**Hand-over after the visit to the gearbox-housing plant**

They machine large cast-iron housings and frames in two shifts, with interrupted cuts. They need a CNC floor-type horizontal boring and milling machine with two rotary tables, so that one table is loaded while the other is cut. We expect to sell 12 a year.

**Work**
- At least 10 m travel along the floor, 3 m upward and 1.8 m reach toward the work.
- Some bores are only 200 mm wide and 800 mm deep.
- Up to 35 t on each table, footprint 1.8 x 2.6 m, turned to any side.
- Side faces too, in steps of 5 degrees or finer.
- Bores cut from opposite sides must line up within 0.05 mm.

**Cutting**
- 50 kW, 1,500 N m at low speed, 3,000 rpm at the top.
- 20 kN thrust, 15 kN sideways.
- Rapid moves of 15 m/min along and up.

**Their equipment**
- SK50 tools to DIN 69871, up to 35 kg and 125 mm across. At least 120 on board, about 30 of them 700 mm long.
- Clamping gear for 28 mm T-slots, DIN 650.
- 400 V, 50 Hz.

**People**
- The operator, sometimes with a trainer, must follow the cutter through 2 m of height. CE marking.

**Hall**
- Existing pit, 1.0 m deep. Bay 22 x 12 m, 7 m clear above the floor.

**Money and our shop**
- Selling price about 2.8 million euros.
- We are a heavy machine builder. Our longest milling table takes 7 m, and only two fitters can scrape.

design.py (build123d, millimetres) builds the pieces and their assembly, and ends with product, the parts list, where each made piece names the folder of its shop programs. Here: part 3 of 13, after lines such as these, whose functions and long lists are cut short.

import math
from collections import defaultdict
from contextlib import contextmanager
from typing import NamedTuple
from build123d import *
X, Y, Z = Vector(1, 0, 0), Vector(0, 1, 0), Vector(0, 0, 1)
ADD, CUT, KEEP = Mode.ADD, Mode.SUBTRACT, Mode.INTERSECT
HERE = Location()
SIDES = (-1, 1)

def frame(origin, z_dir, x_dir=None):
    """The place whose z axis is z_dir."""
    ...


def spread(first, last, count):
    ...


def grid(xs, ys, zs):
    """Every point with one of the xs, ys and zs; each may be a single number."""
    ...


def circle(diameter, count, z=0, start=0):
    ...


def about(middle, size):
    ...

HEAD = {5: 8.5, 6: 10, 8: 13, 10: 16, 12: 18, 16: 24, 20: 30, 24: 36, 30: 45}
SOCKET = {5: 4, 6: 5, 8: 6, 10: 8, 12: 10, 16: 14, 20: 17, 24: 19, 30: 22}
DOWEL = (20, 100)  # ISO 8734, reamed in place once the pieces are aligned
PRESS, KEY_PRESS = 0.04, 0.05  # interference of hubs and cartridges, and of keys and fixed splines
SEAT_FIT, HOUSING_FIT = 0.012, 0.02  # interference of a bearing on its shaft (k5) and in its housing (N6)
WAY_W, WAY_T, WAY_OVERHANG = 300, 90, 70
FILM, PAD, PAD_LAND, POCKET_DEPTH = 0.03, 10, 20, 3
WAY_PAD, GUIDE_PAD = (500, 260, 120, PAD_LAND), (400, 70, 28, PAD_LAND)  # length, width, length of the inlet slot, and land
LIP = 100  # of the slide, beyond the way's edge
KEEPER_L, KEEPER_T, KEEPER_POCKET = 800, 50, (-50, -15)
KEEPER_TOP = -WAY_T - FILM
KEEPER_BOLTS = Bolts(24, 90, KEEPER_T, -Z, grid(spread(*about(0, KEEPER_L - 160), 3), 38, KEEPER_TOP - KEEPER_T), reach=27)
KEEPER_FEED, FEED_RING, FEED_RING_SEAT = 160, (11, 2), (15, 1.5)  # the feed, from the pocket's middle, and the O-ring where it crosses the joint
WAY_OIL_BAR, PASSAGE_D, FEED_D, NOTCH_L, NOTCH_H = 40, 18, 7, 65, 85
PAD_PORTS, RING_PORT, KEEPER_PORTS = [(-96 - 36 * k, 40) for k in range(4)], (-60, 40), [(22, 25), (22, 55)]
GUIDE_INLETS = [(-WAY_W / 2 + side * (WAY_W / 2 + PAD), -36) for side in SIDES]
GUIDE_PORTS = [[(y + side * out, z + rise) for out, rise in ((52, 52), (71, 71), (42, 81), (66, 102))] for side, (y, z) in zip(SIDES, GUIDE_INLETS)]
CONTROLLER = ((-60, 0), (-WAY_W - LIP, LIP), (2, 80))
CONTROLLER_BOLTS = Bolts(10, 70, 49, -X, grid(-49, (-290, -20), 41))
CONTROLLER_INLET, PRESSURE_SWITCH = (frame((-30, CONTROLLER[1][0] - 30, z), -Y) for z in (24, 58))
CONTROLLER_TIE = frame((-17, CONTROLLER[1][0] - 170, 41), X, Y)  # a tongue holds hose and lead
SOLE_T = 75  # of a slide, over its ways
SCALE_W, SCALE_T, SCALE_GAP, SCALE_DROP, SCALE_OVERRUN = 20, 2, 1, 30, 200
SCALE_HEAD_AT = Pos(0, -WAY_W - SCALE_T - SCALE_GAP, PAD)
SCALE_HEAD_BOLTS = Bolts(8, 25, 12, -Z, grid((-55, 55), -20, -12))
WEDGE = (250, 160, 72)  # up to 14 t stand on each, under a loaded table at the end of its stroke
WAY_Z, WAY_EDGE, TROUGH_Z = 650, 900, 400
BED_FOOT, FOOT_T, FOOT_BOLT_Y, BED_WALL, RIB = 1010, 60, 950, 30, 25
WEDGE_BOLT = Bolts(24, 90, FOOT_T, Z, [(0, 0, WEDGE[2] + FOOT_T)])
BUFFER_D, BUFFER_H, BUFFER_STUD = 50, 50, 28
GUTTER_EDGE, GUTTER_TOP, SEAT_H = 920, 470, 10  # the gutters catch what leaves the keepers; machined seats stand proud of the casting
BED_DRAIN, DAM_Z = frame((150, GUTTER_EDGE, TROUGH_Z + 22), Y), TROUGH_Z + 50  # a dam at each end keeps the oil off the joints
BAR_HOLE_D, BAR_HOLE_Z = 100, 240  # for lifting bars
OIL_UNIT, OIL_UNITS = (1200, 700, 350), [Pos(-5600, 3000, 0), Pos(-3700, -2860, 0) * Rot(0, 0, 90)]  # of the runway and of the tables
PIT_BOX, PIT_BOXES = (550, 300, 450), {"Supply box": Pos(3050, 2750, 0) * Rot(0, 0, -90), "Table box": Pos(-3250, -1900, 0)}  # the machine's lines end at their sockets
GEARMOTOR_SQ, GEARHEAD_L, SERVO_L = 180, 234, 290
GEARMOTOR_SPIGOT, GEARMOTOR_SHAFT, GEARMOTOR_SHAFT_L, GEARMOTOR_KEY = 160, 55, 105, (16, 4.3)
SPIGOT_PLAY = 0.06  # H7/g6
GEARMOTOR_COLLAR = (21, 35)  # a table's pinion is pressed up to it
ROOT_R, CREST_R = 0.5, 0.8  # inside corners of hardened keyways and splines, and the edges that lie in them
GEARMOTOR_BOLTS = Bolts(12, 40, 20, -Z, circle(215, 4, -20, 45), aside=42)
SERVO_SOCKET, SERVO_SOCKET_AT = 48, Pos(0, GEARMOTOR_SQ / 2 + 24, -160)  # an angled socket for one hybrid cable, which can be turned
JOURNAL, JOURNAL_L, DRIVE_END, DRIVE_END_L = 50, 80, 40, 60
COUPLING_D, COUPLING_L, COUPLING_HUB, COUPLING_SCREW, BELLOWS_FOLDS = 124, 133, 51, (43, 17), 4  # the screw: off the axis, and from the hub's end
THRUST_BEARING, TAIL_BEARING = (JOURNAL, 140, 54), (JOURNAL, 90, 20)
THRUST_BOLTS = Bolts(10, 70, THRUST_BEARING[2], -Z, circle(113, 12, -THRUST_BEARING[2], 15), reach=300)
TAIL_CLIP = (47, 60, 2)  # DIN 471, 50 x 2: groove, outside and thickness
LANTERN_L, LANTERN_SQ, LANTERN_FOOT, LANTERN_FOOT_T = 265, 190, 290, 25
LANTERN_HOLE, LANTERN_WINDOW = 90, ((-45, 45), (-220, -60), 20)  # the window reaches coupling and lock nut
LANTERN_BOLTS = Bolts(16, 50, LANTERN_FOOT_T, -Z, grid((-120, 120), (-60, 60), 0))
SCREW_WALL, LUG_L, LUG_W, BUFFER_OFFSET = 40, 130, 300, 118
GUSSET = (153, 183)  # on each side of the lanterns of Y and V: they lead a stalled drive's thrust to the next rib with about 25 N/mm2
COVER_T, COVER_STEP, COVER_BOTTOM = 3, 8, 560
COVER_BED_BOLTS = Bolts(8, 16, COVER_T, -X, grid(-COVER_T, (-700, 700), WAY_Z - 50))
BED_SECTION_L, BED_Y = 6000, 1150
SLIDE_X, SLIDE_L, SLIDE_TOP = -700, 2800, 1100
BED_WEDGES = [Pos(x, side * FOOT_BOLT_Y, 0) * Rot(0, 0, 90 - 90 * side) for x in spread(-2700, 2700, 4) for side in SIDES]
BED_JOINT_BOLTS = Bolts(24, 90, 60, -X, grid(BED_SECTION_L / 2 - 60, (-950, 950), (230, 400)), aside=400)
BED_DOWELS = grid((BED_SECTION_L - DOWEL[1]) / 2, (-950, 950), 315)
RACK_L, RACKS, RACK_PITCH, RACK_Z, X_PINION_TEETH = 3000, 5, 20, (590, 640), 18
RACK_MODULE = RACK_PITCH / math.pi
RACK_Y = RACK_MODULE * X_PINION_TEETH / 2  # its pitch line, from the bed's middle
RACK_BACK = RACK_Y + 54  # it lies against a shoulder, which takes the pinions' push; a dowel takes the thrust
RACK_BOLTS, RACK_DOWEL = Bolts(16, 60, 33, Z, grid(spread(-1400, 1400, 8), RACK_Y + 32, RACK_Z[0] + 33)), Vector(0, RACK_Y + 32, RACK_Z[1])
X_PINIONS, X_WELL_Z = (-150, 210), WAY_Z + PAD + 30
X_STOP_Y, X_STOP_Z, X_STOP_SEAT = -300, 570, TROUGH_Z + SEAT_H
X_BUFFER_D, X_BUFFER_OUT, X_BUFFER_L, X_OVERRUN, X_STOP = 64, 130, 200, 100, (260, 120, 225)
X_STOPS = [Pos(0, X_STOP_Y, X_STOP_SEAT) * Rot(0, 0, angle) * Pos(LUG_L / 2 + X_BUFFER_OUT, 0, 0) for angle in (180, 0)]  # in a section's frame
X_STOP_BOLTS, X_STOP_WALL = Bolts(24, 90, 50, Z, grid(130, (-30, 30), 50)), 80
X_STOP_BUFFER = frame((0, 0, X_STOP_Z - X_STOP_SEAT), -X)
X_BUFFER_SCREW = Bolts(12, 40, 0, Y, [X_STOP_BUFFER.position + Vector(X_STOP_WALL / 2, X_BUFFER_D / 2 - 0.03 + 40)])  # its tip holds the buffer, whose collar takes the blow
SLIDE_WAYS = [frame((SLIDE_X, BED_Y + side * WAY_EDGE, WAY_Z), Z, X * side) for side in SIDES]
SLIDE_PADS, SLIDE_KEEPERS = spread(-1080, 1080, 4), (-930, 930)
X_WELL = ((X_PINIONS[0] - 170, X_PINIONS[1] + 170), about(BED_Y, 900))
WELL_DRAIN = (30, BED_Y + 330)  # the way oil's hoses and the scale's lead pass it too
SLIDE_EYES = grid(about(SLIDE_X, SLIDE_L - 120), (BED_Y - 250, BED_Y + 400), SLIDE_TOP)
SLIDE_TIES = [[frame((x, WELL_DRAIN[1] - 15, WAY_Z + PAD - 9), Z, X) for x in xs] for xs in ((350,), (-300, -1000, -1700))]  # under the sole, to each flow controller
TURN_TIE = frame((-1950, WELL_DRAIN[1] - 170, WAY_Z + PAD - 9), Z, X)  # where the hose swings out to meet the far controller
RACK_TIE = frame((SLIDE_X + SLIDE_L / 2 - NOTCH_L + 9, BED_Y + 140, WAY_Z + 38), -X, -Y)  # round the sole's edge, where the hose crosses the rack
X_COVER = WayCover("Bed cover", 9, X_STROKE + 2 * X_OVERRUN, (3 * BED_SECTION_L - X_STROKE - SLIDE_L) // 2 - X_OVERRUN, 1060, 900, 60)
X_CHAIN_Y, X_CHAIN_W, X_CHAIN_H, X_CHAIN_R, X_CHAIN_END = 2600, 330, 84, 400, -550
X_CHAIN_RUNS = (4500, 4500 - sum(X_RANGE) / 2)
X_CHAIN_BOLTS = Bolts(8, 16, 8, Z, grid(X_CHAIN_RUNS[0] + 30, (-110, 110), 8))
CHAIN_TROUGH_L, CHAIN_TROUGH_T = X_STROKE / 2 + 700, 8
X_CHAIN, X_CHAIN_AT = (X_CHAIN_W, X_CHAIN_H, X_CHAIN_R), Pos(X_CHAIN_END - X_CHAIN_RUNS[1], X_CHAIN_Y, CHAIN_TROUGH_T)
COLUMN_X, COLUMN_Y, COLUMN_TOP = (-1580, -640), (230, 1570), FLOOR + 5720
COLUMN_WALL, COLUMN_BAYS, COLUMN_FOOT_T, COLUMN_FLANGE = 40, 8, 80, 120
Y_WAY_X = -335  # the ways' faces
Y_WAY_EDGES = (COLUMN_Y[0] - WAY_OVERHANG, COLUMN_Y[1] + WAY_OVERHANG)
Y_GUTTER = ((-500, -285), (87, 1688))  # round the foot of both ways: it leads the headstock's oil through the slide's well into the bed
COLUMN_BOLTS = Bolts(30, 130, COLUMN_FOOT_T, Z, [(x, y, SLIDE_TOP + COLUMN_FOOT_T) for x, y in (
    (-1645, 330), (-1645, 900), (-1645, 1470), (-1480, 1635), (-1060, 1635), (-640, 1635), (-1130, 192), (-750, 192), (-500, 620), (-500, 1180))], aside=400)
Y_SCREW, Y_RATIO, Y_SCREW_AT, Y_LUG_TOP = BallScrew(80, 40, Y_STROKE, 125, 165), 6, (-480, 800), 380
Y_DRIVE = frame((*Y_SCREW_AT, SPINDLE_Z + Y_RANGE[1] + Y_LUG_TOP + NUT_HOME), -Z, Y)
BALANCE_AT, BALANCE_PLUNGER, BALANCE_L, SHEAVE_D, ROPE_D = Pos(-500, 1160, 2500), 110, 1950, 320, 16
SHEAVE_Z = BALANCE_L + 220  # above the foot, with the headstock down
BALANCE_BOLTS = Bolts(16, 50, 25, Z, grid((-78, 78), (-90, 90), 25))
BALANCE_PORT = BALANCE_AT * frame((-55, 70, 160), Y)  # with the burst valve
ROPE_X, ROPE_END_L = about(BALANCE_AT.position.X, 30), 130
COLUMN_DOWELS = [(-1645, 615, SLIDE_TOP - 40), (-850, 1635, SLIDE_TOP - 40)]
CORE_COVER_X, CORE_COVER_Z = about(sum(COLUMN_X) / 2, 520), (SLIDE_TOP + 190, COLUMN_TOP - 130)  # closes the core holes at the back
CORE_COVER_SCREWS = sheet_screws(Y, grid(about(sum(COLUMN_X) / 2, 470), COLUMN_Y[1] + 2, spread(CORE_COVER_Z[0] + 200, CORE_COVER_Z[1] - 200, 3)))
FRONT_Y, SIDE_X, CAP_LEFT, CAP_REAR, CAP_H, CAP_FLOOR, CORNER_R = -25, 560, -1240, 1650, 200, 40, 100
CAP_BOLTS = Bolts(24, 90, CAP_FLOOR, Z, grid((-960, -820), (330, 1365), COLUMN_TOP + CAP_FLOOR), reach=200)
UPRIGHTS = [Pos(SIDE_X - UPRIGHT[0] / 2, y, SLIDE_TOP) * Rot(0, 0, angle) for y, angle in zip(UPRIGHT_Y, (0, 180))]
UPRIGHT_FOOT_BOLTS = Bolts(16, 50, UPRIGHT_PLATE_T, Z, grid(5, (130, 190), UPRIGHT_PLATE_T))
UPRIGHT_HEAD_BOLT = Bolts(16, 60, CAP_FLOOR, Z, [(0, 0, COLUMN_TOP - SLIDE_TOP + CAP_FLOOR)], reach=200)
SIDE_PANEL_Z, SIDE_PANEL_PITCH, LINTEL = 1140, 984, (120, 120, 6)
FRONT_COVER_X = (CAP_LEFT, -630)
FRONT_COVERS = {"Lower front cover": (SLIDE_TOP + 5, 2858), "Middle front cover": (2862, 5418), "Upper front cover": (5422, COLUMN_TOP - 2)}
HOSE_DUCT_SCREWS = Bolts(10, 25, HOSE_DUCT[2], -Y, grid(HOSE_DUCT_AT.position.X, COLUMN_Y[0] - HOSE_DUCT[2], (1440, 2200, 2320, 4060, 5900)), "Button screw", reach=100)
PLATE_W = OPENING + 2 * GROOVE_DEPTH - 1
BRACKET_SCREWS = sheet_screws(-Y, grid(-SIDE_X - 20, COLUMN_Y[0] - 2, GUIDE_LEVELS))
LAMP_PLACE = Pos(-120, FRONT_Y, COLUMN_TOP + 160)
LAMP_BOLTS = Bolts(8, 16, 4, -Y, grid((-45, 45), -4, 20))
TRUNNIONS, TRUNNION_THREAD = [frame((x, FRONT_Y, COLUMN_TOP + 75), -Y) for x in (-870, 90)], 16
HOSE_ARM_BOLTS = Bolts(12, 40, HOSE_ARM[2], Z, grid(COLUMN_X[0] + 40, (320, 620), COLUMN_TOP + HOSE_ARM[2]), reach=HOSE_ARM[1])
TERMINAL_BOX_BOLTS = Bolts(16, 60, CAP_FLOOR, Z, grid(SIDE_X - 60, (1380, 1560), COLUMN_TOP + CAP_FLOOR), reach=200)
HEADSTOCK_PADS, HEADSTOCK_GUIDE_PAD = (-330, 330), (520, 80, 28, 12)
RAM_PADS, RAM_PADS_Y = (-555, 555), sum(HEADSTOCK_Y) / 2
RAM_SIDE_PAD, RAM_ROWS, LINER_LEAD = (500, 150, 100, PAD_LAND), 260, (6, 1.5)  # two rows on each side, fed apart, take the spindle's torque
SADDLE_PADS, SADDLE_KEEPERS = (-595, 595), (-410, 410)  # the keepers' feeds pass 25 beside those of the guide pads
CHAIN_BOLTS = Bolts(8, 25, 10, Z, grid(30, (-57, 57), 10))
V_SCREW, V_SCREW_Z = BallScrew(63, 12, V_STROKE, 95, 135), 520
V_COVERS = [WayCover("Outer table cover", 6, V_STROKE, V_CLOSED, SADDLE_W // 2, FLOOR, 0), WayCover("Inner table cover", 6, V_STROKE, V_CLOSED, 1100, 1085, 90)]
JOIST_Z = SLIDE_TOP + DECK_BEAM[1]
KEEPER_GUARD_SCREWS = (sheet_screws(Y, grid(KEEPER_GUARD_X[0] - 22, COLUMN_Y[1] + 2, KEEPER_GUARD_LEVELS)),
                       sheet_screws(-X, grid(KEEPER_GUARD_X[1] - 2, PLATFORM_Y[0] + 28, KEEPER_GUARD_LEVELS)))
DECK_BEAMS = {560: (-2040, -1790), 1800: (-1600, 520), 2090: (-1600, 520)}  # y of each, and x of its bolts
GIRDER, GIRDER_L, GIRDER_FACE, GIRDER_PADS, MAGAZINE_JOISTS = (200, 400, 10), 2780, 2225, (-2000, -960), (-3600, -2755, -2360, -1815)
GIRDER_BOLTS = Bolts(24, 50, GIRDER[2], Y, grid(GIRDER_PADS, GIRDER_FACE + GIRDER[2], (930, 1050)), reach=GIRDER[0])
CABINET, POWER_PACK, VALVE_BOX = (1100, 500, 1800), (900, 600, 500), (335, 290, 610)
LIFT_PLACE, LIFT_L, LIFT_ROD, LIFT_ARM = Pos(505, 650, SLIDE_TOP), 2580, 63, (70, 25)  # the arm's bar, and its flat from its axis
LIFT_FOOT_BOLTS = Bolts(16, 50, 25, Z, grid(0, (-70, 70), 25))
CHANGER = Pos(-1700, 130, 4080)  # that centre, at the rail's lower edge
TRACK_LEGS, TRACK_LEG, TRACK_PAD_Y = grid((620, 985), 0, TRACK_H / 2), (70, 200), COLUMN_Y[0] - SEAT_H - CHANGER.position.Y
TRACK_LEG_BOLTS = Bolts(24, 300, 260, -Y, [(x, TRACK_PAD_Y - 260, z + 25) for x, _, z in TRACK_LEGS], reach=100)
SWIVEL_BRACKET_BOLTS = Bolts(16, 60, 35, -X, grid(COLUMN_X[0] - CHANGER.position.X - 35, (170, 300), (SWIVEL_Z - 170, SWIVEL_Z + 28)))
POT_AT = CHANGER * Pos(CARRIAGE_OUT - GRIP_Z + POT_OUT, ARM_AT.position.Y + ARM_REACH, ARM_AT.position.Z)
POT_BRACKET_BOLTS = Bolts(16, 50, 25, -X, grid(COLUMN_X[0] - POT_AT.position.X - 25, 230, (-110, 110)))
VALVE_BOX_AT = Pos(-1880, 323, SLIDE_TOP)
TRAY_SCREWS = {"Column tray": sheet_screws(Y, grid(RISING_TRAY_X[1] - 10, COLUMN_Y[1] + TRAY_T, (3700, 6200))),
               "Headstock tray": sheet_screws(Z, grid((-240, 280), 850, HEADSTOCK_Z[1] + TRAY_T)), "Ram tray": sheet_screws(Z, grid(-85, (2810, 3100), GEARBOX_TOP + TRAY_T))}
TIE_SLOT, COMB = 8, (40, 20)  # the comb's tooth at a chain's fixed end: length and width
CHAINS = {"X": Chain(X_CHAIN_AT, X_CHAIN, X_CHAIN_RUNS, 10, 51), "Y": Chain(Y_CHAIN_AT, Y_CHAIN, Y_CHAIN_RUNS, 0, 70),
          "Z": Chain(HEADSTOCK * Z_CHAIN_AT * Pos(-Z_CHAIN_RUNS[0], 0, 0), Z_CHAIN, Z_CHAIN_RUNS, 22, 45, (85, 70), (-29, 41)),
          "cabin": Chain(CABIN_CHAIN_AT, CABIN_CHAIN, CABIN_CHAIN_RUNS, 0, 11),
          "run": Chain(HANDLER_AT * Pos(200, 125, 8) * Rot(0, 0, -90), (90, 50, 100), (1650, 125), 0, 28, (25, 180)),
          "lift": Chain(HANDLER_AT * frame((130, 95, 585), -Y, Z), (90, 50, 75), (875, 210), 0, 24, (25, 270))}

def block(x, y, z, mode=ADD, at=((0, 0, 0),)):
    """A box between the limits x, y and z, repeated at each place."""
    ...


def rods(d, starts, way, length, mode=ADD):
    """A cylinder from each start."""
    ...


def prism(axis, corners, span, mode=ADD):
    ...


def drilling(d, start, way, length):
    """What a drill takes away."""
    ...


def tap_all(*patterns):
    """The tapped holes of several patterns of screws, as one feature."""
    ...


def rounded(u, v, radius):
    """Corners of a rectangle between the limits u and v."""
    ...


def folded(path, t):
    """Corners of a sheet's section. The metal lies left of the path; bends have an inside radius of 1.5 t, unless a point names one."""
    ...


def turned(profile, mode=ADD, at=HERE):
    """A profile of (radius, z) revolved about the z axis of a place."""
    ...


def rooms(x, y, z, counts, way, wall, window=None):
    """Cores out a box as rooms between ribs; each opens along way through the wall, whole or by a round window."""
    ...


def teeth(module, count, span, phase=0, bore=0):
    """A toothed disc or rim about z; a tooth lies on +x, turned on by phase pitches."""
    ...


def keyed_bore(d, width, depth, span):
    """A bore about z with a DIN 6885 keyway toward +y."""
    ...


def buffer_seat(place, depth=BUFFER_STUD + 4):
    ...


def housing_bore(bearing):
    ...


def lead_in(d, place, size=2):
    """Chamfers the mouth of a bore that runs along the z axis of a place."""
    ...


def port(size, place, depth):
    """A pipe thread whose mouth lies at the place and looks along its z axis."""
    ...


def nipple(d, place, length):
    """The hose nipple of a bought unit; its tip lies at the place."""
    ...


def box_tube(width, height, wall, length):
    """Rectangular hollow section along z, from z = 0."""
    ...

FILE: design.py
def sawn_tube(section, length, place=HERE, tapped=(), cleared=(), sunk=()):
    """A length of hollow section with the holes of the patterns that meet it in its place; sunk screws pass one wall and clamp the other."""
    with BuildPart() as tube:
        box_tube(*section, length)
        for bolts in tapped:
            bolts.at(place.inverse()).tap()
        for bolts in cleared:
            bolts.at(place.inverse()).clear()
        for bolts in sunk:
            bolts.at(place.inverse()).clear(max(section))
    return tube.part


def flat(axis, corners, span, tapped=(), cleared=()):
    """A plate or a folded section, with the holes of its patterns."""
    with BuildPart() as piece:
        prism(axis, corners, span)
        for bolts in tapped:
            bolts.tap()
        for bolts in cleared:
            bolts.clear()
    return piece.part


def panel(length, width, t, *cleared):
    """A plain rectangle of sheet, with a corner at the origin."""
    return flat("z", rounded((0, length), (0, width), 0), (0, t), cleared=cleared)


def ring_section(bore, outside, width):
    return [(bore / 2, 0), (outside / 2 - 0.5, 0), (outside / 2, 0.5), (outside / 2, width - 0.5), (outside / 2 - 0.5, width), (bore / 2, width)]


def ring(bore, outside, width):
    with BuildPart() as piece:
        turned(ring_section(bore, outside, width))
    return piece.part


# ======== Bought parts that several modules use ========
def make_screw(d, length):
    with BuildPart() as screw:
        head = HEAD[d] / 2
        turned([(0, -length), (d / 2, -length), (d / 2, 0), (head, 0), (head, 0.9 * d), (head - 0.1 * d, d), (0, d)])
        prism("z", circle(SOCKET[d] / math.cos(math.pi / 6), 6), (0.45 * d, d), CUT)
    return screw.part


def make_button_screw(d, length):
    with BuildPart() as screw:
        turned([(0, -length), (d / 2, -length), (d / 2, 0), (0.875 * d, 0), (0.8 * d, 0.25 * d), (0.42 * d, 0.55 * d), (0, 0.55 * d)])
        prism("z", circle(0.75 * d, 6), (0.2 * d, d), CUT)
    return screw.part


def make_levelling_wedge():
    length, width, height = WEDGE
    with BuildPart() as wedge:
        block(about(0, width), about(0, length), (0, height))
        for side in SIDES:
            prism("x", [(-length / 2, 29), (length / 2, 17), (length / 2, 55), (-length / 2, 43)], about(side * width / 2, 4), CUT)
        prism("y", [(x, height / 2 + z) for x, z, _ in circle(34, 6)], (length / 2, length / 2 + 18))
        WEDGE_BOLT.tap()
    return wedge.part


def make_buffer():
    with BuildPart() as buffer:
        turned([(0, -BUFFER_STUD), (5, -BUFFER_STUD), (5, 0), (BUFFER_D / 2, 0), (BUFFER_D / 2, BUFFER_H), (0, BUFFER_H)])
    return buffer.part


def race(size, gap):
    """The line on which a bearing's rings part; the rolling elements count with the inner ring."""
    bore, outside, width = size
    shoulder = bore / 2 + min(0.16 * (outside - bore), 13) + gap
    track = shoulder + min(0.18 * (outside - bore), 9)
    return [(shoulder, 0), (shoulder, 0.25 * width - gap), (track, 0.25 * width - gap), (track, 0.75 * width + gap), (shoulder, 0.75 * width + gap), (shoulder, width)]


def make_inner_ring(size):
    with BuildPart() as inner:
        turned([(size[0] / 2, 0), *race(size, 0), (size[0] / 2, size[2])])
    return inner.part


def make_outer_ring(size, bolts=None):
    with BuildPart() as outer:
        turned([(size[1] / 2, 0), *race(size, 0.1), (size[1] / 2, size[2])])
        if bolts:
            bolts.clear()
    return outer.part


def make_ribless_ring(size):
    """The outer ring of a roller bearing of type N: the rollers move along it as the shaft warms."""
    return ring(2 * race(size, 0.1)[2][0], *size[1:])


def make_lock_nut(bore, outside, width):
    with BuildPart() as nut:
        add(ring(bore, outside, width))
        block((outside / 2 - 3, outside / 2), (-4, 4), (0, width), CUT, [Rot(0, 0, 90 * k) for k in range(4)])
    return nut.part


def make_circlip(inside, outside, thickness):
    with BuildPart() as clip:
        turned(rounded((inside / 2, outside / 2), (0, thickness), 0))
        block((0, outside), (-3, 3), (0, thickness), CUT)
    return clip.part


def make_o_ring(bore, cord):
    with BuildPart() as seal:
        Torus((bore + cord) / 2, cord / 2)
    return seal.part


def make_dowel(d, length):
    with BuildPart() as pin:
        r = (d + SEAT_FIT) / 2
        turned([(0, 0), (r - 1, 0), (r, 4), (r, length - 4), (r - 1, length), (0, length)])
    return pin.part


def make_flow_controller():
    with BuildPart() as controller:
        block(*CONTROLLER)
        ports = [*PAD_PORTS, RING_PORT, *KEEPER_PORTS, *GUIDE_PORTS[0], *GUIDE_PORTS[1]]
        rods(FEED_D, [(0, *at) for at in ports], -X, 15, CUT)
        rods(22, [(CONTROLLER[0][0], *at) for at in ports], X, 3, CUT)  # caps of the cartridges
        nipple(14, CONTROLLER_INLET, 30)
        with Locations(PRESSURE_SWITCH):
            rods(24, [(0, 0, 0)], -Z, 30)
        block((-8, -3), (CONTROLLER_TIE.position.Y - 15, CONTROLLER[1][0]), about(CONTROLLER_TIE.position.Z, 14))
        CONTROLLER_BOLTS.clear(11)
    return controller.part


def make_scale(stroke):
    """In the frame of its reading head at mid-stroke."""
    return flat("x", rounded((SCALE_GAP, SCALE_GAP + SCALE_T), about(-SCALE_DROP, SCALE_W), 0), about(0, stroke + SCALE_OVERRUN))


def make_scale_head():
    with BuildPart() as head:
        block((-67, 67), (-40, 0), (-SCALE_HEAD_BOLTS.grip, 0))
        prism("y", rounded((-44, 44), (-SCALE_DROP - 14, 0), 3), (-40, 0))
        SCALE_HEAD_BOLTS.clear()
    return head.part


def make_oil_unit():
    wide, deep, high = OIL_UNIT
    with BuildPart() as unit:
        prism("z", rounded(about(0, wide), about(0, deep), 20), (0, high))
        rods(200, grid((-450, -200, 50), -170, high), Z, 380)  # motors of the way, clamp and return pumps
        rods(110, grid((-480, -320), 180, high), Z, 260)  # filters
        rods(220, [(-50, 180, high)], Z, 560)  # the accumulator keeps the film while the axes stop
        block((200, wide / 2 - 20), about(0, deep - 60), (high, high + 520))  # chiller
    return unit.part


def make_pit_box(sockets, d):
    """The machine's lines plug into its front; those of the floor cabinet and the hall into the sockets at its back."""
    wide, deep, high = PIT_BOX
    with BuildPart() as box:
        prism("z", rounded(about(0, wide), about(0, deep), 8), (0, high))
        prism("z", rounded(about(0, wide + 10), about(0, deep + 10), 12), (high - 25, high))  # lid
        block(about(0, wide + 80), about(0, 80), (0, 8))
        rods(14, grid(about(0, wide + 40), 0, 0), Z, 8, CUT)  # for anchors
        mouths = grid(spread(60 - wide / 2, wide / 2 - 60, sockets // 2), deep / 2, (160, 300))
        rods(d, mouths, Y, 40)
        rods(d - 12, mouths, Y, 40, CUT)
    return box.part


def servo_body(front):
    """The frame of a size 180 servo motor, behind z = front, with encoder cover and socket."""
    half, back = GEARMOTOR_SQ / 2, front - SERVO_L
    corners = [(half, 62), (62, half), (-62, half), (-half, 62)]
    prism("z", corners + [(-u, -v) for u, v in corners], (back + 27, front))
    block((-45, 45), (-45, 45), (back, back + 27))
    block(*[about(0, SERVO_SOCKET)] * 3, at=[Pos(0, 0, front) * SERVO_SOCKET_AT])


def make_gearmotor_case():
    with BuildPart() as case:
        square = rounded(about(0, GEARMOTOR_SQ), about(0, GEARMOTOR_SQ), 8)
        prism("z", square, (-GEARMOTOR_BOLTS.grip, 0))
        rods(GEARMOTOR_SQ - 4, [(0, 0, 0)], -Z, GEARHEAD_L)
        rods(GEARMOTOR_SPIGOT - SPIGOT_PLAY, [(0, 0, 0)], Z, 20)
        prism("z", square, (-GEARHEAD_L - 18, -GEARHEAD_L + 40))
        servo_body(-GEARHEAD_L)
        GEARMOTOR_BOLTS.clear()
        turned([(0, 20), (GEARMOTOR_SHAFT / 2 + 0.1, 20), (GEARMOTOR_SHAFT / 2 + 0.1, -79.9), (50.1, -79.9), (50.1, -120.1), (0, -120.1)], CUT)
    return case.part


def make_gearmotor_shaft():
    r, (low, high) = GEARMOTOR_SHAFT / 2, GEARMOTOR_COLLAR
    with BuildPart() as shaft:
        rods(GEARMOTOR_SHAFT + 10, [(0, 0, low)], Z, high - low)
        turned([(0, GEARMOTOR_SHAFT_L), (r - 2, GEARMOTOR_SHAFT_L), (r, GEARMOTOR_SHAFT_L - 2), (r, -80), (50, -80), (50, -120), (0, -120)])
        prism("z", rounded(about(0, GEARMOTOR_KEY[0]), (0, r + 4), CREST_R), (40, 100))
    return shaft.part

def make_ball_screw(screw):
    with BuildPart() as shaft:
        rods(screw.d, [(0, 0, 0)], Z, screw.length)
        rods(JOURNAL, [(0, 0, -JOURNAL_L)], Z, JOURNAL_L + screw.length + 28)
        rods(JOURNAL + SEAT_FIT, [(0, 0, -THRUST_BEARING[2])], Z, THRUST_BEARING[2] + screw.length + TAIL_BEARING[2])
        turned(rounded((TAIL_CLIP[0] / 2, JOURNAL), (0, TAIL_CLIP[2] + 0.15), 0), CUT, Pos(0, 0, screw.length + TAIL_BEARING[2]))
        rods(DRIVE_END, [(0, 0, -JOURNAL_L)], -Z, DRIVE_END_L)
    return shaft.part


def make_ball_nut(screw):
    with BuildPart() as nut:
        rods(screw.flange, [(0, 0, 0)], -Z, 20)
        block(about(0, screw.flange), about(0, screw.nut + 10), (-20, 0), KEEP)
        rods(screw.nut, [(0, 0, 0)], Z, 110)
        rods(screw.d + 0.4, [(0, 0, -20)], Z, 130, CUT)
        screw.nut_bolts.clear()
    return nut.part


def make_coupling():
    """One hub seats on the ball screw's shoulder, the other on the end of the gearmotor's shaft; an M16 screw draws the slit of each shut."""
    r, front, back, (aside, inward) = COUPLING_D / 2, -JOURNAL_L, -JOURNAL_L - COUPLING_L, COUPLING_SCREW
    flanks, crest, valley = spread(front - COUPLING_HUB, back + COUPLING_HUB, 2 * BELLOWS_FOLDS + 2), r - 2, r - 12
    folds = [(radius, z, 1.5) for k, z in enumerate(flanks) for radius in ((valley, crest) if k % 2 else (crest, valley))]
    with BuildPart() as coupling:
        turned([(DRIVE_END / 2, front), (r, front), (r, flanks[0]), *folds[1:-1], (r, flanks[-1]), (r, back), (DRIVE_END / 2, back)])
        keyed_bore(GEARMOTOR_SHAFT, *GEARMOTOR_KEY, (back, GEARMOTOR_SHAFT_L - LANTERN_L))
        rods(2 * valley - 4, [(0, 0, flanks[0])], -Z, flanks[0] - flanks[-3], CUT)
        for end, way in ((front, -Z), (back, Z)):
            with Locations(frame((0, 0, end), way)):
                block((0, r), about(0, 3), (0, 2 * inward), CUT)
                block((0, r), (-r, r), about(2 * inward, 2), CUT)
                rods(HEAD[16] + 2, [(aside, 16, inward)], Y, r, CUT)
                with Locations(frame((aside, 16, inward), Y)):
                    add(make_screw(16, 45))
    return coupling.part


def cylinder_barrel(outside, bore, length, foot, bolts):
    """An oil cylinder that stands on a foot flange at z = 0."""
    with BuildPart() as barrel:
        block(about(0, foot[0]), about(0, foot[1]), (0, bolts.grip))
        rods(outside, [(0, 0, 0)], Z, length)
        rods(bore + 0.1, [(0, 0, 40)], Z, length, CUT)
        bolts.clear()
    return barrel.part


def make_drag_chain(width, height, radius, fixed_run, moving_run):
    """The fixed run lies on z = 0; both runs leave the bend, at x = 0, toward +x."""
    middle, pitch = radius + height / 2, 1.2 * height

    def band(wide, high, mode):
        outer, inner = radius + high / 2, radius - high / 2
        prism("y", [(fixed_run, middle - outer), (-outer, middle - outer, outer), (-outer, middle + outer, outer), (moving_run, middle + outer),
                    (moving_run, middle + inner), (-inner, middle + inner, inner), (-inner, middle - inner, inner), (fixed_run, middle - inner)], about(0, wide), mode)

    with BuildPart() as chain:
        band(width, height, ADD)
        band(width - 30, height - 20, CUT)
        block((0, pitch / 3), about(0, width - 30), (0, 2 * middle), CUT, grid([pitch * k + 10 for k in range(int(fixed_run / pitch))], 0, 0))
    return chain.part


def tie_slots(place, apart, reach=40):
    with Locations(place):
        rods(TIE_SLOT, grid(0, about(0, apart), 0), Z, reach, CUT)


def make_lying_chain(chain):
    """A drag chain with the bracket of its fixed end at x = 0."""
    with BuildPart() as links:
        with Locations((-chain.runs[0], 0, 0)):
            add(make_drag_chain(*chain.size, *chain.runs))
        block((-20, 60), about(0, chain.size[0]), (0, CHAIN_BOLTS.grip))
        chain.comb(60)
        CHAIN_BOLTS.clear()
    return links.part


def built_in_chain(chain, place):
    """Adds its drag chain to a bought axis that stands at place."""
    with Locations(place.inverse() * chain.bend):
        add(make_drag_chain(*chain.size, *chain.runs))
        block((-30, 0), about(0, chain.size[0]), (0, 10), at=[(chain.runs[0], 0, 0)])
        chain.comb(chain.runs[0])


def make_cover_box(cover, k):
    """Box k of a telescopic cover, 0 the smallest, drawn closed: wiper lip at one end, bulkhead and catch at the other."""
    last = k == cover.boxes - 1
    end = cover.closed - COVER_T * (cover.boxes - 1 - k)
    start = 0 if last else end - cover.pull - 3 * COVER_T if k else -COVER_T

    def section(inset, crown=0):
        inset += COVER_STEP * (cover.boxes - 1 - k)
        w, low, high = cover.half_width - inset, COVER_BOTTOM + inset, cover.eaves - inset + crown
        return [(-w, low), (w, low), (w, high), *([(0, high + cover.rise)] if cover.rise else []), (-w, high)]

    with BuildPart() as box:
        prism("x", section(0), (start, end))
        prism("x", section(0, 40) if last else section(-COVER_T), (end - COVER_T, end))
        prism("x", section(COVER_T), (start + COVER_T, end - COVER_T), CUT)
        block((start, end), about(0, 2 * WAY_EDGE + 20), (0, WAY_Z + 0.2), CUT)
        if k:
            prism("x", section(COVER_STEP - 1), (start, start + COVER_T), CUT)
        else:
            block((start, 0), about(0, 2 * WAY_EDGE + 20), (TROUGH_Z, WAY_Z + 1))
            COVER_BED_BOLTS.clear()
            if cover == V_COVERS[0]:
                rods(50, [(start, -SERVO_SOCKET_AT.position.Y, V_SCREW_Z)], X, COVER_T, CUT)  # for the motor's cable
        if last:
            cover.slide_bolts.at(Pos(end, 0, 0)).clear()
    return box.part


# ======== Made pieces that several axes share ========
def liner_pockets(pad, stations):
    """Outline and depth of each pocket, of its inlet, and of the gutters between the pads."""
    length, width, inlet, land = pad
    pockets = [(rounded(about(u, length - 2 * land), about(0, width - 2 * land), 12), POCKET_DEPTH) for u in stations]
    gutters = [(rounded((a + length / 2, b - length / 2), about(0, width + 30), 12), POCKET_DEPTH) for a, b in zip(stations, stations[1:])]
    return pockets + gutters + [(rounded(about(u, 10), about(0, inlet), 5), PAD) for u in stations]


def liner(pad, stations):
    """A strip with a hydrostatic pad at each station. Its running faces lie at z = FILM, its bonded back at z = PAD."""
    with BuildPart() as strip:
        block((stations[0] - pad[0] / 2, stations[-1] + pad[0] / 2), about(0, pad[1]), (FILM, PAD))
        for corners, depth in liner_pockets(pad, stations):
            prism("z", corners, (0, depth), CUT)
    return strip.part


def make_slide_way_liner():
    return liner(WAY_PAD, SLIDE_PADS)


def make_slide_guide_liner():
    return liner(GUIDE_PAD, SLIDE_PADS)


def make_saddle_way_liner():
    return liner(WAY_PAD, SADDLE_PADS)


def make_saddle_guide_liner():
    return liner(GUIDE_PAD, SADDLE_PADS)


def make_headstock_way_liner():
    return liner(WAY_PAD, HEADSTOCK_PADS)


def make_headstock_guide_liner():
    return liner(HEADSTOCK_GUIDE_PAD, HEADSTOCK_PADS)


def liner_leads(pad):
    """The bevel at each end of a ram liner."""
    end, (long, deep) = RAM_PADS[1] + pad[0] / 2, LINER_LEAD
    return [[(side * (end - 2 * long), -deep), (side * (end + long), -deep), (side * (end + long), 2 * deep)] for side in SIDES]


def ram_liner(pad):
    with BuildPart() as strip:
        add(liner(pad, RAM_PADS))
        for corners in liner_leads(pad):
            prism("y", corners, about(0, pad[1]), CUT)
    return strip.part


def make_ram_liner():
    return ram_liner(WAY_PAD)


def make_ram_side_liner():
    return ram_liner(RAM_SIDE_PAD)


def keeper_pocket(station):
    return rounded(about(station, KEEPER_L - 2 * PAD_LAND), KEEPER_POCKET, 12)


def keeper_inlet(station):
    return Vector(station + KEEPER_FEED, KEEPER_PORTS[0][0], KEEPER_TOP)


def keeper_feeds(station):
    """Two drillings meet in a vee and bring the oil over from the slide's lip: where each starts, and its way."""
    mouths = (sum(KEEPER_POCKET) / 2, KEEPER_PORTS[0][0])
    vee = Vector(station + KEEPER_FEED, sum(mouths) / 2, KEEPER_TOP - (mouths[1] - mouths[0]) / 2)
    ways = [Vector(0, side, -1).normalized() for side in SIDES]
    return [(vee - way * KEEPER_T, way) for way in ways]


def make_keeper():
    """Its pocket opposes a way pad."""
    with BuildPart() as strip:
        block(about(0, KEEPER_L), (5 - WAY_OVERHANG, LIP), (KEEPER_TOP - KEEPER_T, KEEPER_TOP))
        prism("z", keeper_pocket(0), (KEEPER_TOP - POCKET_DEPTH, KEEPER_TOP), CUT)
        for mouth, way in keeper_feeds(0):
            rods(FEED_D, [mouth], way, KEEPER_T + FEED_D, CUT)
        rods(FEED_RING_SEAT[0], [keeper_inlet(0)], -Z, FEED_RING_SEAT[1], CUT)
        rods(12, [(-80, LIP, KEEPER_TOP - KEEPER_T / 2)], -Y, 28, CUT)  # eye bolt
        KEEPER_BOLTS.clear()
    return strip.part


def make_drive_lantern():
    """Holds a ball screw's thrust bearing and its gearmotor in line."""
    with BuildPart() as lantern:
        prism("z", rounded(about(0, LANTERN_FOOT), about(0, LANTERN_SQ), 15), (0, LANTERN_FOOT_T))
        prism("z", rounded(about(0, LANTERN_SQ), about(0, LANTERN_SQ), 10), (-LANTERN_L, 0))
        rods(GEARMOTOR_SPIGOT, [(0, 0, 0)], -Z, LANTERN_L, CUT)
        lead_in(GEARMOTOR_SPIGOT, Pos(0, 0, -LANTERN_L))
        rods(LANTERN_HOLE, [(0, 0, 0)], Z, LANTERN_FOOT_T, CUT)
        prism("y", rounded(*LANTERN_WINDOW), about(0, LANTERN_SQ), CUT)
        LANTERN_BOLTS.clear()
        THRUST_BOLTS.tap(LANTERN_FOOT_T)
        GEARMOTOR_BOLTS.at(Pos(0, 0, -LANTERN_L)).tap()
    return lantern.part


def bed_casting(length, bays, wedges):
    """A bed along x: two flat ways, an oil trough between them, a gutter outside each, ribbed rooms open below, and feet."""
    span, low, web = about(0, length), WEDGE[2], WAY_EDGE - WAY_OVERHANG - SEAT_H
    inner, under, floor = WAY_EDGE - WAY_W + SEAT_H, WAY_Z - WAY_T, TROUGH_Z - BED_WALL
    foot, lip = low + FOOT_T - SEAT_H, GUTTER_EDGE - RIB
    half = [(BED_FOOT, low), (BED_FOOT, foot, 8), (web, foot, 20), (web, floor, 15), (GUTTER_EDGE, floor, 15), (GUTTER_EDGE, GUTTER_TOP, 5), (lip, GUTTER_TOP, 5), (lip, TROUGH_Z),
            (web, TROUGH_Z), (web, under), (WAY_EDGE, under), (WAY_EDGE, WAY_Z), (inner - SEAT_H, WAY_Z), (inner - SEAT_H, under), (inner, under - SEAT_H), (inner, TROUGH_Z, 20)]
    prism("x", half + [(-y, *rest) for y, *rest in half[::-1]], span)
    block(about(0, RIB), (-lip, lip), (TROUGH_Z, DAM_Z), at=grid(about(0, length - RIB), 0, 0))
    inside = about(0, length - 100)
    rooms(inside, about(0, 2 * inner), (low + FOOT_T, floor), (bays, 2, 1), -Z, FOOT_T)
    for side in SIDES:
        rooms(inside, sorted((side * (inner + BED_WALL), side * (web - BED_WALL))), (low + FOOT_T, under), (bays, 1, 1), -Z, FOOT_T)
        block(about(BED_DRAIN.position.X, 110), (side * inner, side * web), (floor, GUTTER_TOP + 10))  # a duct joins the gutter to the trough
        block(about(BED_DRAIN.position.X, 60), (side * (inner - 20), side * web), (TROUGH_Z, GUTTER_TOP - 15), CUT)
    bay = (length - 100 + RIB) / bays
    rods(BAR_HOLE_D, grid(about(0, bay * (bays - 3)), -web, BAR_HOLE_Z), Y, 2 * web, CUT)
    with Locations(*wedges):
        rods(80, [(0, 0, foot)], Z, SEAT_H)
        WEDGE_BOLT.clear()
    port("G1", BED_DRAIN, RIB)


def cover_frames(length):
    """At both end faces of a bed or slide that lies along x, pointing to its middle."""
    return [Rot(0, 0, angle) * Pos(-length / 2, 0, 0) for angle in (0, 180)]


def slide_lips(ways, span, keepers):
    """The lips of a slide that reach round both ways; the first way is the narrow guide."""
    block(span, (PAD, LIP), (KEEPER_TOP, PAD), at=ways)
    block(span, (-WAY_W - LIP, -WAY_W - PAD), (5 - WAY_T, PAD), at=ways[:1])
    with Locations(*[way * Pos(u, 0, 0) for way in ways for u in keepers]):
        KEEPER_BOLTS.tap()


def oil_line(way, face, at, station, inlet):
    """A passage from the port at (y, z) on the controller's face to a station along the way, and the drilling to it from the inlet (y, z)."""
    start, end = Vector(station, *inlet), Vector(station, *at)
    return way * drilling(PASSAGE_D, (face, *at), X, station - face + PASSAGE_D), way * drilling(FEED_D, end, (start - end).normalized(), (start - end).length + 2 * FEED_D)


def drill_lines(lines):
    """All passages first, then all drillings to them."""
    for holes in zip(*lines):
        add(holes, mode=CUT)


def oil_lines(ways, face, pads, keepers):
    """The drillings of a slide to its way pads, keepers and guide pads."""
    drill_lines([*(oil_line(way, face, at, station, (at[0], PAD)) for way in ways for station, at in zip(pads, PAD_PORTS)),
                 *(oil_line(way, face, at, station + KEEPER_FEED, (at[0], KEEPER_TOP)) for way in ways for station, at in zip(keepers, KEEPER_PORTS)),
                 *(oil_line(ways[0], face, at, station, inlet) for inlet, ports in zip(GUIDE_INLETS, GUIDE_PORTS) for station, at in zip(pads, ports))])
    tap_all(*(CONTROLLER_BOLTS.at(way * Pos(face, 0, 0)) for way in ways), SCALE_HEAD_BOLTS.at(ways[1] * SCALE_HEAD_AT))


def controller_notches(ways, length):
    block((-length / 2, NOTCH_L - length / 2), about(-WAY_EDGE, 3 * WAY_EDGE), (-WAY_T - PAD, NOTCH_H), CUT, ways)


def buffer_places(screw):
    return [Pos(*screw.buffer, LANTERN_FOOT_T + SCREW_WALL), frame((*screw.buffer, screw.length), -Z)]


def screw_walls(screw, drive, across, high):
    """The two walls that carry a ball screw's lantern, tail bearing and buffers."""
    with Locations(drive):
        block(across, high, (0, SCREW_WALL), at=grid(0, 0, (LANTERN_FOOT_T, screw.length)))
        rods(screw.flange + 10, [(0, 0, LANTERN_FOOT_T)], Z, SCREW_WALL, CUT)
        rods(housing_bore(TAIL_BEARING), [(0, 0, screw.length)], Z, SCREW_WALL, CUT)
        LANTERN_BOLTS.tap(SCREW_WALL)
        for place in buffer_places(screw):
            buffer_seat(place, SCREW_WALL)
    lead_in(housing_bore(TAIL_BEARING), drive * Pos(0, 0, screw.length), 1)


def thrust_gussets(drive, high, behind, before=0):
    """Brace the lantern's wall, from so far behind it to so far before it."""
    (foot, top), back, front = high, LANTERN_FOOT_T, LANTERN_FOOT_T + SCREW_WALL
    corners = [(foot, back - behind), (foot + 20, back - behind), (top, back - 20), (top, front), (foot, front + before)]
    with Locations(drive):
        for side in SIDES:
            add(flat("x", corners, [side * x for x in GUSSET]))


def nut_seat(screw, place):
    with Locations(place):
        rods(screw.nut, [(0, 0, 0)], Z, LUG_L, CUT)
        screw.nut_bolts.tap()
    lead_in(screw.nut, place, 1)


def gearmotor_seat(place):
    with Locations(place):
        rods(GEARMOTOR_SPIGOT, [(0, 0, 0)], Z, 30, CUT)
        GEARMOTOR_BOLTS.tap(30)
    lead_in(GEARMOTOR_SPIGOT, place)


# ======== Runway and column slide ========
def make_bed_section():
    end, shoulder = BED_SECTION_L / 2, RACK_Z[1] - 15
    with BuildPart() as bed:
        bed_casting(BED_SECTION_L, 8, BED_WEDGES)
        prism("x", [(RACK_Y + 12, TROUGH_Z), (RACK_BACK + RIB, TROUGH_Z), (RACK_BACK + RIB, shoulder), (RACK_BACK, shoulder), (RACK_BACK, RACK_Z[0]), (RACK_Y + 12, RACK_Z[0])], (-end, end))  # seat of the racks
        block(about(BED_DRAIN.position.X, 60), (RACK_Y, RACK_BACK + 2 * RIB), (TROUGH_Z, GUTTER_TOP - 15), CUT)  # the oil passes under it
        block((-30, 30), (-100, 100), (WEDGE[2], GUTTER_TOP), at=grid((30 - end, end - 30), about(0, 2 * BED_FOOT - 200), 0))  # joint flanges
        BED_JOINT_BOLTS.clear()
        BED_JOINT_BOLTS.at(Pos(-BED_SECTION_L, 0, 0)).tap()
        with Locations(*grid(about(0, RACK_L), 0, 0)):
            RACK_BOLTS.tap()
            rods(DOWEL[0], [RACK_DOWEL], -Z, DOWEL[1] + 10, CUT)
        with Locations(*grid((-BED_SECTION_L, 0), 0, 0)):
            rods(DOWEL[0], [Vector(at) - X * 20 for at in BED_DOWELS], X, DOWEL[1] + 40, CUT)
        with Locations(*X_STOPS):
            block((-10, X_STOP[0]), about(0, X_STOP[1] + 20), (-60, 0))
            block((X_STOP[0], X_STOP[0] + 60), about(0, X_STOP[1] + 20), (-60, 30))  # the stop's heel bears on this shoulder
            X_STOP_BOLTS.tap()
        with Locations(*cover_frames(BED_SECTION_L)):
            COVER_BED_BOLTS.tap()
    return bed.part


def make_rack():
    lean, end = math.tan(math.radians(20)), RACK_L / 2
    root, tip = RACK_PITCH / 4 - 1.25 * RACK_MODULE * lean, RACK_PITCH / 4 + RACK_MODULE * lean
    low, high = RACK_Y + 1.25 * RACK_MODULE, RACK_Y - RACK_MODULE
    tooth = [(root, low), (tip, high), (RACK_PITCH - tip, high), (RACK_PITCH - root, low)]
    with BuildPart() as rack:
        prism("z", [(-end, low), *((k * RACK_PITCH - end + u, v) for k in range(RACK_L // RACK_PITCH) for u, v in tooth), (end, low), (end, RACK_BACK), (-end, RACK_BACK)], RACK_Z)
        rods(DOWEL[0], [RACK_DOWEL], -Z, DOWEL[1], CUT)
        RACK_BOLTS.clear(17)
    return rack.part


def make_rack_pinion():
    span = (45, GEARMOTOR_SHAFT_L)
    with BuildPart() as pinion:
        teeth(RACK_MODULE, X_PINION_TEETH, span, 0.5)
        keyed_bore(GEARMOTOR_SHAFT - PRESS, *GEARMOTOR_KEY, span)
    return pinion.part


def make_end_stop():
    (long, wide, high), foot = X_STOP, X_STOP_BOLTS.grip
    with BuildPart() as stop:
        prism("y", [(0, 0), (long, 0), (long, foot), (X_STOP_WALL, foot, 20), (X_STOP_WALL, high), (0, high)], about(0, wide))
        X_STOP_BOLTS.clear()
        rods(X_BUFFER_D, [X_STOP_BUFFER.position], X, X_STOP_WALL, CUT)
        rods(X_BUFFER_SCREW.d, X_BUFFER_SCREW.seats, -Y, X_BUFFER_D, CUT)
    return stop.part


def make_x_buffer():
    r, nose = X_BUFFER_D / 2 - 0.03, X_BUFFER_OUT - X_OVERRUN - 18
    with BuildPart() as buffer:
        turned([(0, -X_BUFFER_L), (r, -X_BUFFER_L), (r, 0), (r + 8, 0), (r + 8, nose), (10, nose), (10, nose + X_OVERRUN), (24, nose + X_OVERRUN), (24, X_BUFFER_OUT, 3), (0, X_BUFFER_OUT)])
    return buffer.part


def x_gearmotor_places():
    return [frame((x, BED_Y, X_WELL_Z), -Z) for x in X_PINIONS]


def make_column_slide():
    sole, half, inside = WAY_Z + PAD, WAY_EDGE + LIP, about(SLIDE_X, SLIDE_L - 2 * NOTCH_L - 80)
    with BuildPart() as slide:
        block(about(SLIDE_X, SLIDE_L), about(BED_Y, 2 * half), (sole, SLIDE_TOP))
        rooms((SLIDE_X - SLIDE_L / 2 + 40, X_WELL[0][0] - 30), about(BED_Y, 960), (sole + 40, SLIDE_TOP - 75), (3, 1, 1), -Z, 40, 320)
        rooms((X_WELL[0][1] + 30, SLIDE_X + SLIDE_L / 2 - 40), about(BED_Y, 960), (sole + 40, SLIDE_TOP - 75), (1, 2, 1), -Z, 40, 160)
        for side in SIDES:
            rooms(inside, sorted((BED_Y + side * 510, BED_Y + side * (half - 40))), (sole + SOLE_T, SLIDE_TOP - 75), (5, 1, 1), Y * side, 40, 220)
        prism("z", rounded(*X_WELL, 40), (X_WELL_Z, SLIDE_TOP), CUT)
        (left, right), (front, rear) = Y_GUTTER
        block((left - RIB, right + RIB), (front - RIB, BED_Y - half), (SLIDE_TOP - 2 * RIB, SLIDE_TOP))
        prism("z", [(left, front, 10), (right, front, 10), (right, rear, 10), (Y_WAY_X - WAY_T, rear), (Y_WAY_X - WAY_T, Y_WAY_EDGES[1]), (Y_WAY_X, Y_WAY_EDGES[1]), (Y_WAY_X, Y_WAY_EDGES[0]),
                    (Y_WAY_X - WAY_T, Y_WAY_EDGES[0]), (Y_WAY_X - WAY_T, COLUMN_Y[0]), (left, COLUMN_Y[0])], (SLIDE_TOP - RIB, SLIDE_TOP), CUT)
        rods(80, [(*WELL_DRAIN, sole)], Z, X_WELL_Z - sole, CUT)
        block(about(SLIDE_X, LUG_L), about(BED_Y + X_STOP_Y, 160), (X_STOP_Z - 50, sole))
        back, ledge = BED_Y + half, JOIST_Z - GIRDER[1]
        for x in GIRDER_PADS:
            prism("x", [(back, ledge - 110), (GIRDER_FACE + 70, ledge - 40), (GIRDER_FACE + 70, ledge), (GIRDER_FACE, ledge), (GIRDER_FACE, SLIDE_TOP - 15), (back, SLIDE_TOP - 15)], about(x, 80))
        slide_lips(SLIDE_WAYS, about(0, SLIDE_L), SLIDE_KEEPERS)
        controller_notches(SLIDE_WAYS, SLIDE_L)
        oil_lines(SLIDE_WAYS, NOTCH_L - SLIDE_L / 2, SLIDE_PADS, SLIDE_KEEPERS)
        for place in x_gearmotor_places():
            gearmotor_seat(place)
        with Locations((SLIDE_X, BED_Y, 0)), Locations(*cover_frames(SLIDE_L)):
            X_COVER.slide_bolts.tap()
        rods(DOWEL[0], [(x, y, SLIDE_TOP) for x, y, _ in COLUMN_DOWELS], -Z, 50, CUT)
        rods(30, SLIDE_EYES, -Z, 60, CUT)
        with Locations(*sum(SLIDE_TIES, [TURN_TIE])):
            tie_slots(HERE, COMB[1], 50)
        rods(TIE_SLOT, [(RACK_TIE.position.X - 24, RACK_TIE.position.Y, sole)], Z, 50, CUT)
        tap_all(COLUMN_BOLTS, GIRDER_BOLTS, LIFT_FOOT_BOLTS.at(LIFT_PLACE), foot_bolts(VALVE_BOX).at(VALVE_BOX_AT), *(UPRIGHT_FOOT_BOLTS.at(place) for place in UPRIGHTS), *(deck_bolts(y) for y in DECK_BEAMS))
    return slide.part


def make_x_drag_chain():
    with BuildPart() as chain:
        add(make_drag_chain(*X_CHAIN, *X_CHAIN_RUNS))
        block((X_CHAIN_RUNS[0] - 20, X_CHAIN_RUNS[0] + 60), about(0, X_CHAIN_W), (0, X_CHAIN_BOLTS.grip))  # end bracket
        block((X_CHAIN_RUNS[0], X_CHAIN_RUNS[0] + 60), about(CHAINS["X"].lane, 2 * COMB[1]), (0, X_CHAIN_BOLTS.grip), CUT)
        CHAINS["X"].comb(X_CHAIN_RUNS[0])
        X_CHAIN_BOLTS.clear()
    return chain.part


def make_chain_trough():
    half, end = X_CHAIN_W / 2 + 25, X_CHAIN_RUNS[0] + 100
    path = [(-half, 100), (-half, -CHAIN_TROUGH_T), (half, -CHAIN_TROUGH_T), (half, 100)]
    return flat("x", folded(path, CHAIN_TROUGH_T), (end - CHAIN_TROUGH_L, end), [X_CHAIN_BOLTS])

# ======== Column, cap and covers ========
def make_column():
    (left, right), (front, rear), wall = COLUMN_X, COLUMN_Y, COLUMN_WALL
    high, inside, under = (SLIDE_TOP, COLUMN_TOP), (SLIDE_TOP + COLUMN_FOOT_T, COLUMN_TOP - 60), Y_WAY_X - WAY_T
    (near, far), foot = Y_WAY_EDGES, (SLIDE_TOP, SLIDE_TOP + COLUMN_FOOT_T)
    with BuildPart() as column:
        prism("z", [(left, front, 10), (under, front), (under, near), (Y_WAY_X, near), (Y_WAY_X, near + WAY_W), (right, near + WAY_W, 20),
                    (right, far - WAY_W, 20), (Y_WAY_X, far - WAY_W), (Y_WAY_X, far), (under, far), (under, rear), (left, rear, 10)], high)
        block((left - COLUMN_FLANGE, under), (front, rear + COLUMN_FLANGE), foot)
        block((FRONT_COVER_X[0] + 50, FRONT_COVER_X[1] - 50), (front - 75, front), foot)
        block((Y_GUTTER[0][0], under), (rear, rear + COLUMN_FLANGE - 20), (foot[1] - 15, foot[1]), CUT)  # leads the rear keeper's oil to the gutter
        rooms((left + wall, right - wall), (front + wall, rear - wall), inside, (1, 1, COLUMN_BAYS), Y, wall, 400)
        for y in ((front + wall, near + WAY_W - wall), (far - WAY_W + wall, rear - wall)):
            rooms((right, under - wall), y, inside, (1, 1, COLUMN_BAYS), -X, wall + 30)
        screw_walls(Y_SCREW, Y_DRIVE, (-165, 165), (right - Y_SCREW_AT[0], 125))
        thrust_gussets(Y_DRIVE, (right - Y_SCREW_AT[0], 125), 370)
        with Locations(BALANCE_AT):
            block((-140, 100), (-108, 180), (-80, 0))
            BALANCE_BOLTS.tap()
        rods(20, rope_ends(1, BALANCE_AT.position.Z), -Z, 50, CUT)
        rods(60, [(BALANCE_PORT.position.X, far - WAY_W, BALANCE_PORT.position.Z)], Y, WAY_W, CUT)
        rods(70, [(Y_SCREW_AT[0], Y_SCREW_AT[1] + BUFFER_OFFSET, SLIDE_TOP)], Z, COLUMN_FOOT_T, CUT)
        rods(DOWEL[0], COLUMN_DOWELS, Z, 2 * COLUMN_FOOT_T, CUT)
        rods(BAR_HOLE_D, grid(left, sum(COLUMN_Y) / 2, COLUMN_TOP - 300), X, right - left, CUT)
        COLUMN_BOLTS.clear()
        with Locations(CHANGER):
            track_legs((TRACK_PAD_Y, TRACK_PAD_Y + SEAT_H), 20)
            TRACK_LEG_BOLTS.tap()
        tap_all(CAP_BOLTS, TRAY_SCREWS["Column tray"], HOSE_ARM_BOLTS, HOSE_DUCT_SCREWS, CORE_COVER_SCREWS, KEEPER_GUARD_SCREWS[0], BRACKET_SCREWS, SWIVEL_BRACKET_BOLTS.at(CHANGER), POT_BRACKET_BOLTS.at(POT_AT), *map(front_cover_screws, FRONT_COVERS))
    return column.part


def make_core_cover():
    return flat("y", rounded(CORE_COVER_X, CORE_COVER_Z, 30), (COLUMN_Y[1], COLUMN_Y[1] + 2), cleared=[CORE_COVER_SCREWS])


def rope_ends(side, z):
    """Where the ropes end on that side of the sheave."""
    return grid(ROPE_X, BALANCE_AT.position.Y + side * SHEAVE_D / 2, z)


def make_rope_end():
    with BuildPart() as end:
        turned([(0, -40), (10, -40), (10, 0), (13, 0), (13, ROPE_END_L - 15), (9, ROPE_END_L), (0, ROPE_END_L)])
    return end.part


def make_balance_cylinder():
    with BuildPart() as cylinder:
        add(cylinder_barrel(150, BALANCE_PLUNGER, BALANCE_L, (200, 212), BALANCE_BOLTS))
        with Locations(BALANCE_AT.inverse() * BALANCE_PORT):
            rods(36, [(0, 0, 0)], -Z, 50)
    return cylinder.part


def make_balance_plunger():
    with BuildPart() as plunger:
        rods(BALANCE_PLUNGER, [(0, 0, 40)], Z, BALANCE_L - 30)
        block((-55, 55), (-55, 55), (BALANCE_L + 10, SHEAVE_Z + 55))
        block((-32, 32), (-55, 55), (BALANCE_L + 45, SHEAVE_Z + 55), CUT)
        rods(60, [(-55, 0, SHEAVE_Z)], X, 110)
    return plunger.part


def make_balance_sheave():
    with BuildPart() as sheave:
        turned(rounded((30.05, (SHEAVE_D + ROPE_D) / 2), (-31.8, 31.8), 0))
        for side in SIDES:
            turned(rounded(((SHEAVE_D - ROPE_D) / 2 - 1, SHEAVE_D), about(side * 15, ROPE_D + 2), 7), CUT)
    return sheave.part


def make_column_cap():
    top = COLUMN_TOP + CAP_H
    with BuildPart() as cap:
        prism("z", [(CAP_LEFT, FRONT_Y, CORNER_R), (SIDE_X, FRONT_Y, 5), (SIDE_X, CAP_REAR, 5), (CAP_LEFT, CAP_REAR, 5)], (COLUMN_TOP, top))
        rooms((CAP_LEFT + 60, SIDE_X - 25), (65, CAP_REAR - 25), (COLUMN_TOP + CAP_FLOOR, top - 20), (3, 3, 1), Z, 20, 320)
        block(about(0, PLATE_W + 30), (-4, 40), (COLUMN_TOP, top), CUT)  # the nested plates rise into this slot
        block(about(FRONT_COVER_X[1], 6), (FRONT_Y, FRONT_Y + 4), (COLUMN_TOP, top), CUT)
        rods(260, [(-420, Y_SCREW_AT[1], COLUMN_TOP)], Z, CAP_FLOOR, CUT)  # air and cables for the Y motor
        for bolts in (CAP_BOLTS, TERMINAL_BOX_BOLTS, *(UPRIGHT_HEAD_BOLT.at(place) for place in UPRIGHTS)):
            bolts.clear(CAP_H)
        LAMP_BOLTS.at(LAMP_PLACE).tap()
        rods(TRUNNION_THREAD, [place.position for place in TRUNNIONS], Y, 30, CUT)
    return cap.part


def side_panel_places():
    return [("Side panel" if k < 5 else "Top side panel", Pos(0, 0, SIDE_PANEL_Z + k * SIDE_PANEL_PITCH)) for k in range(6)]
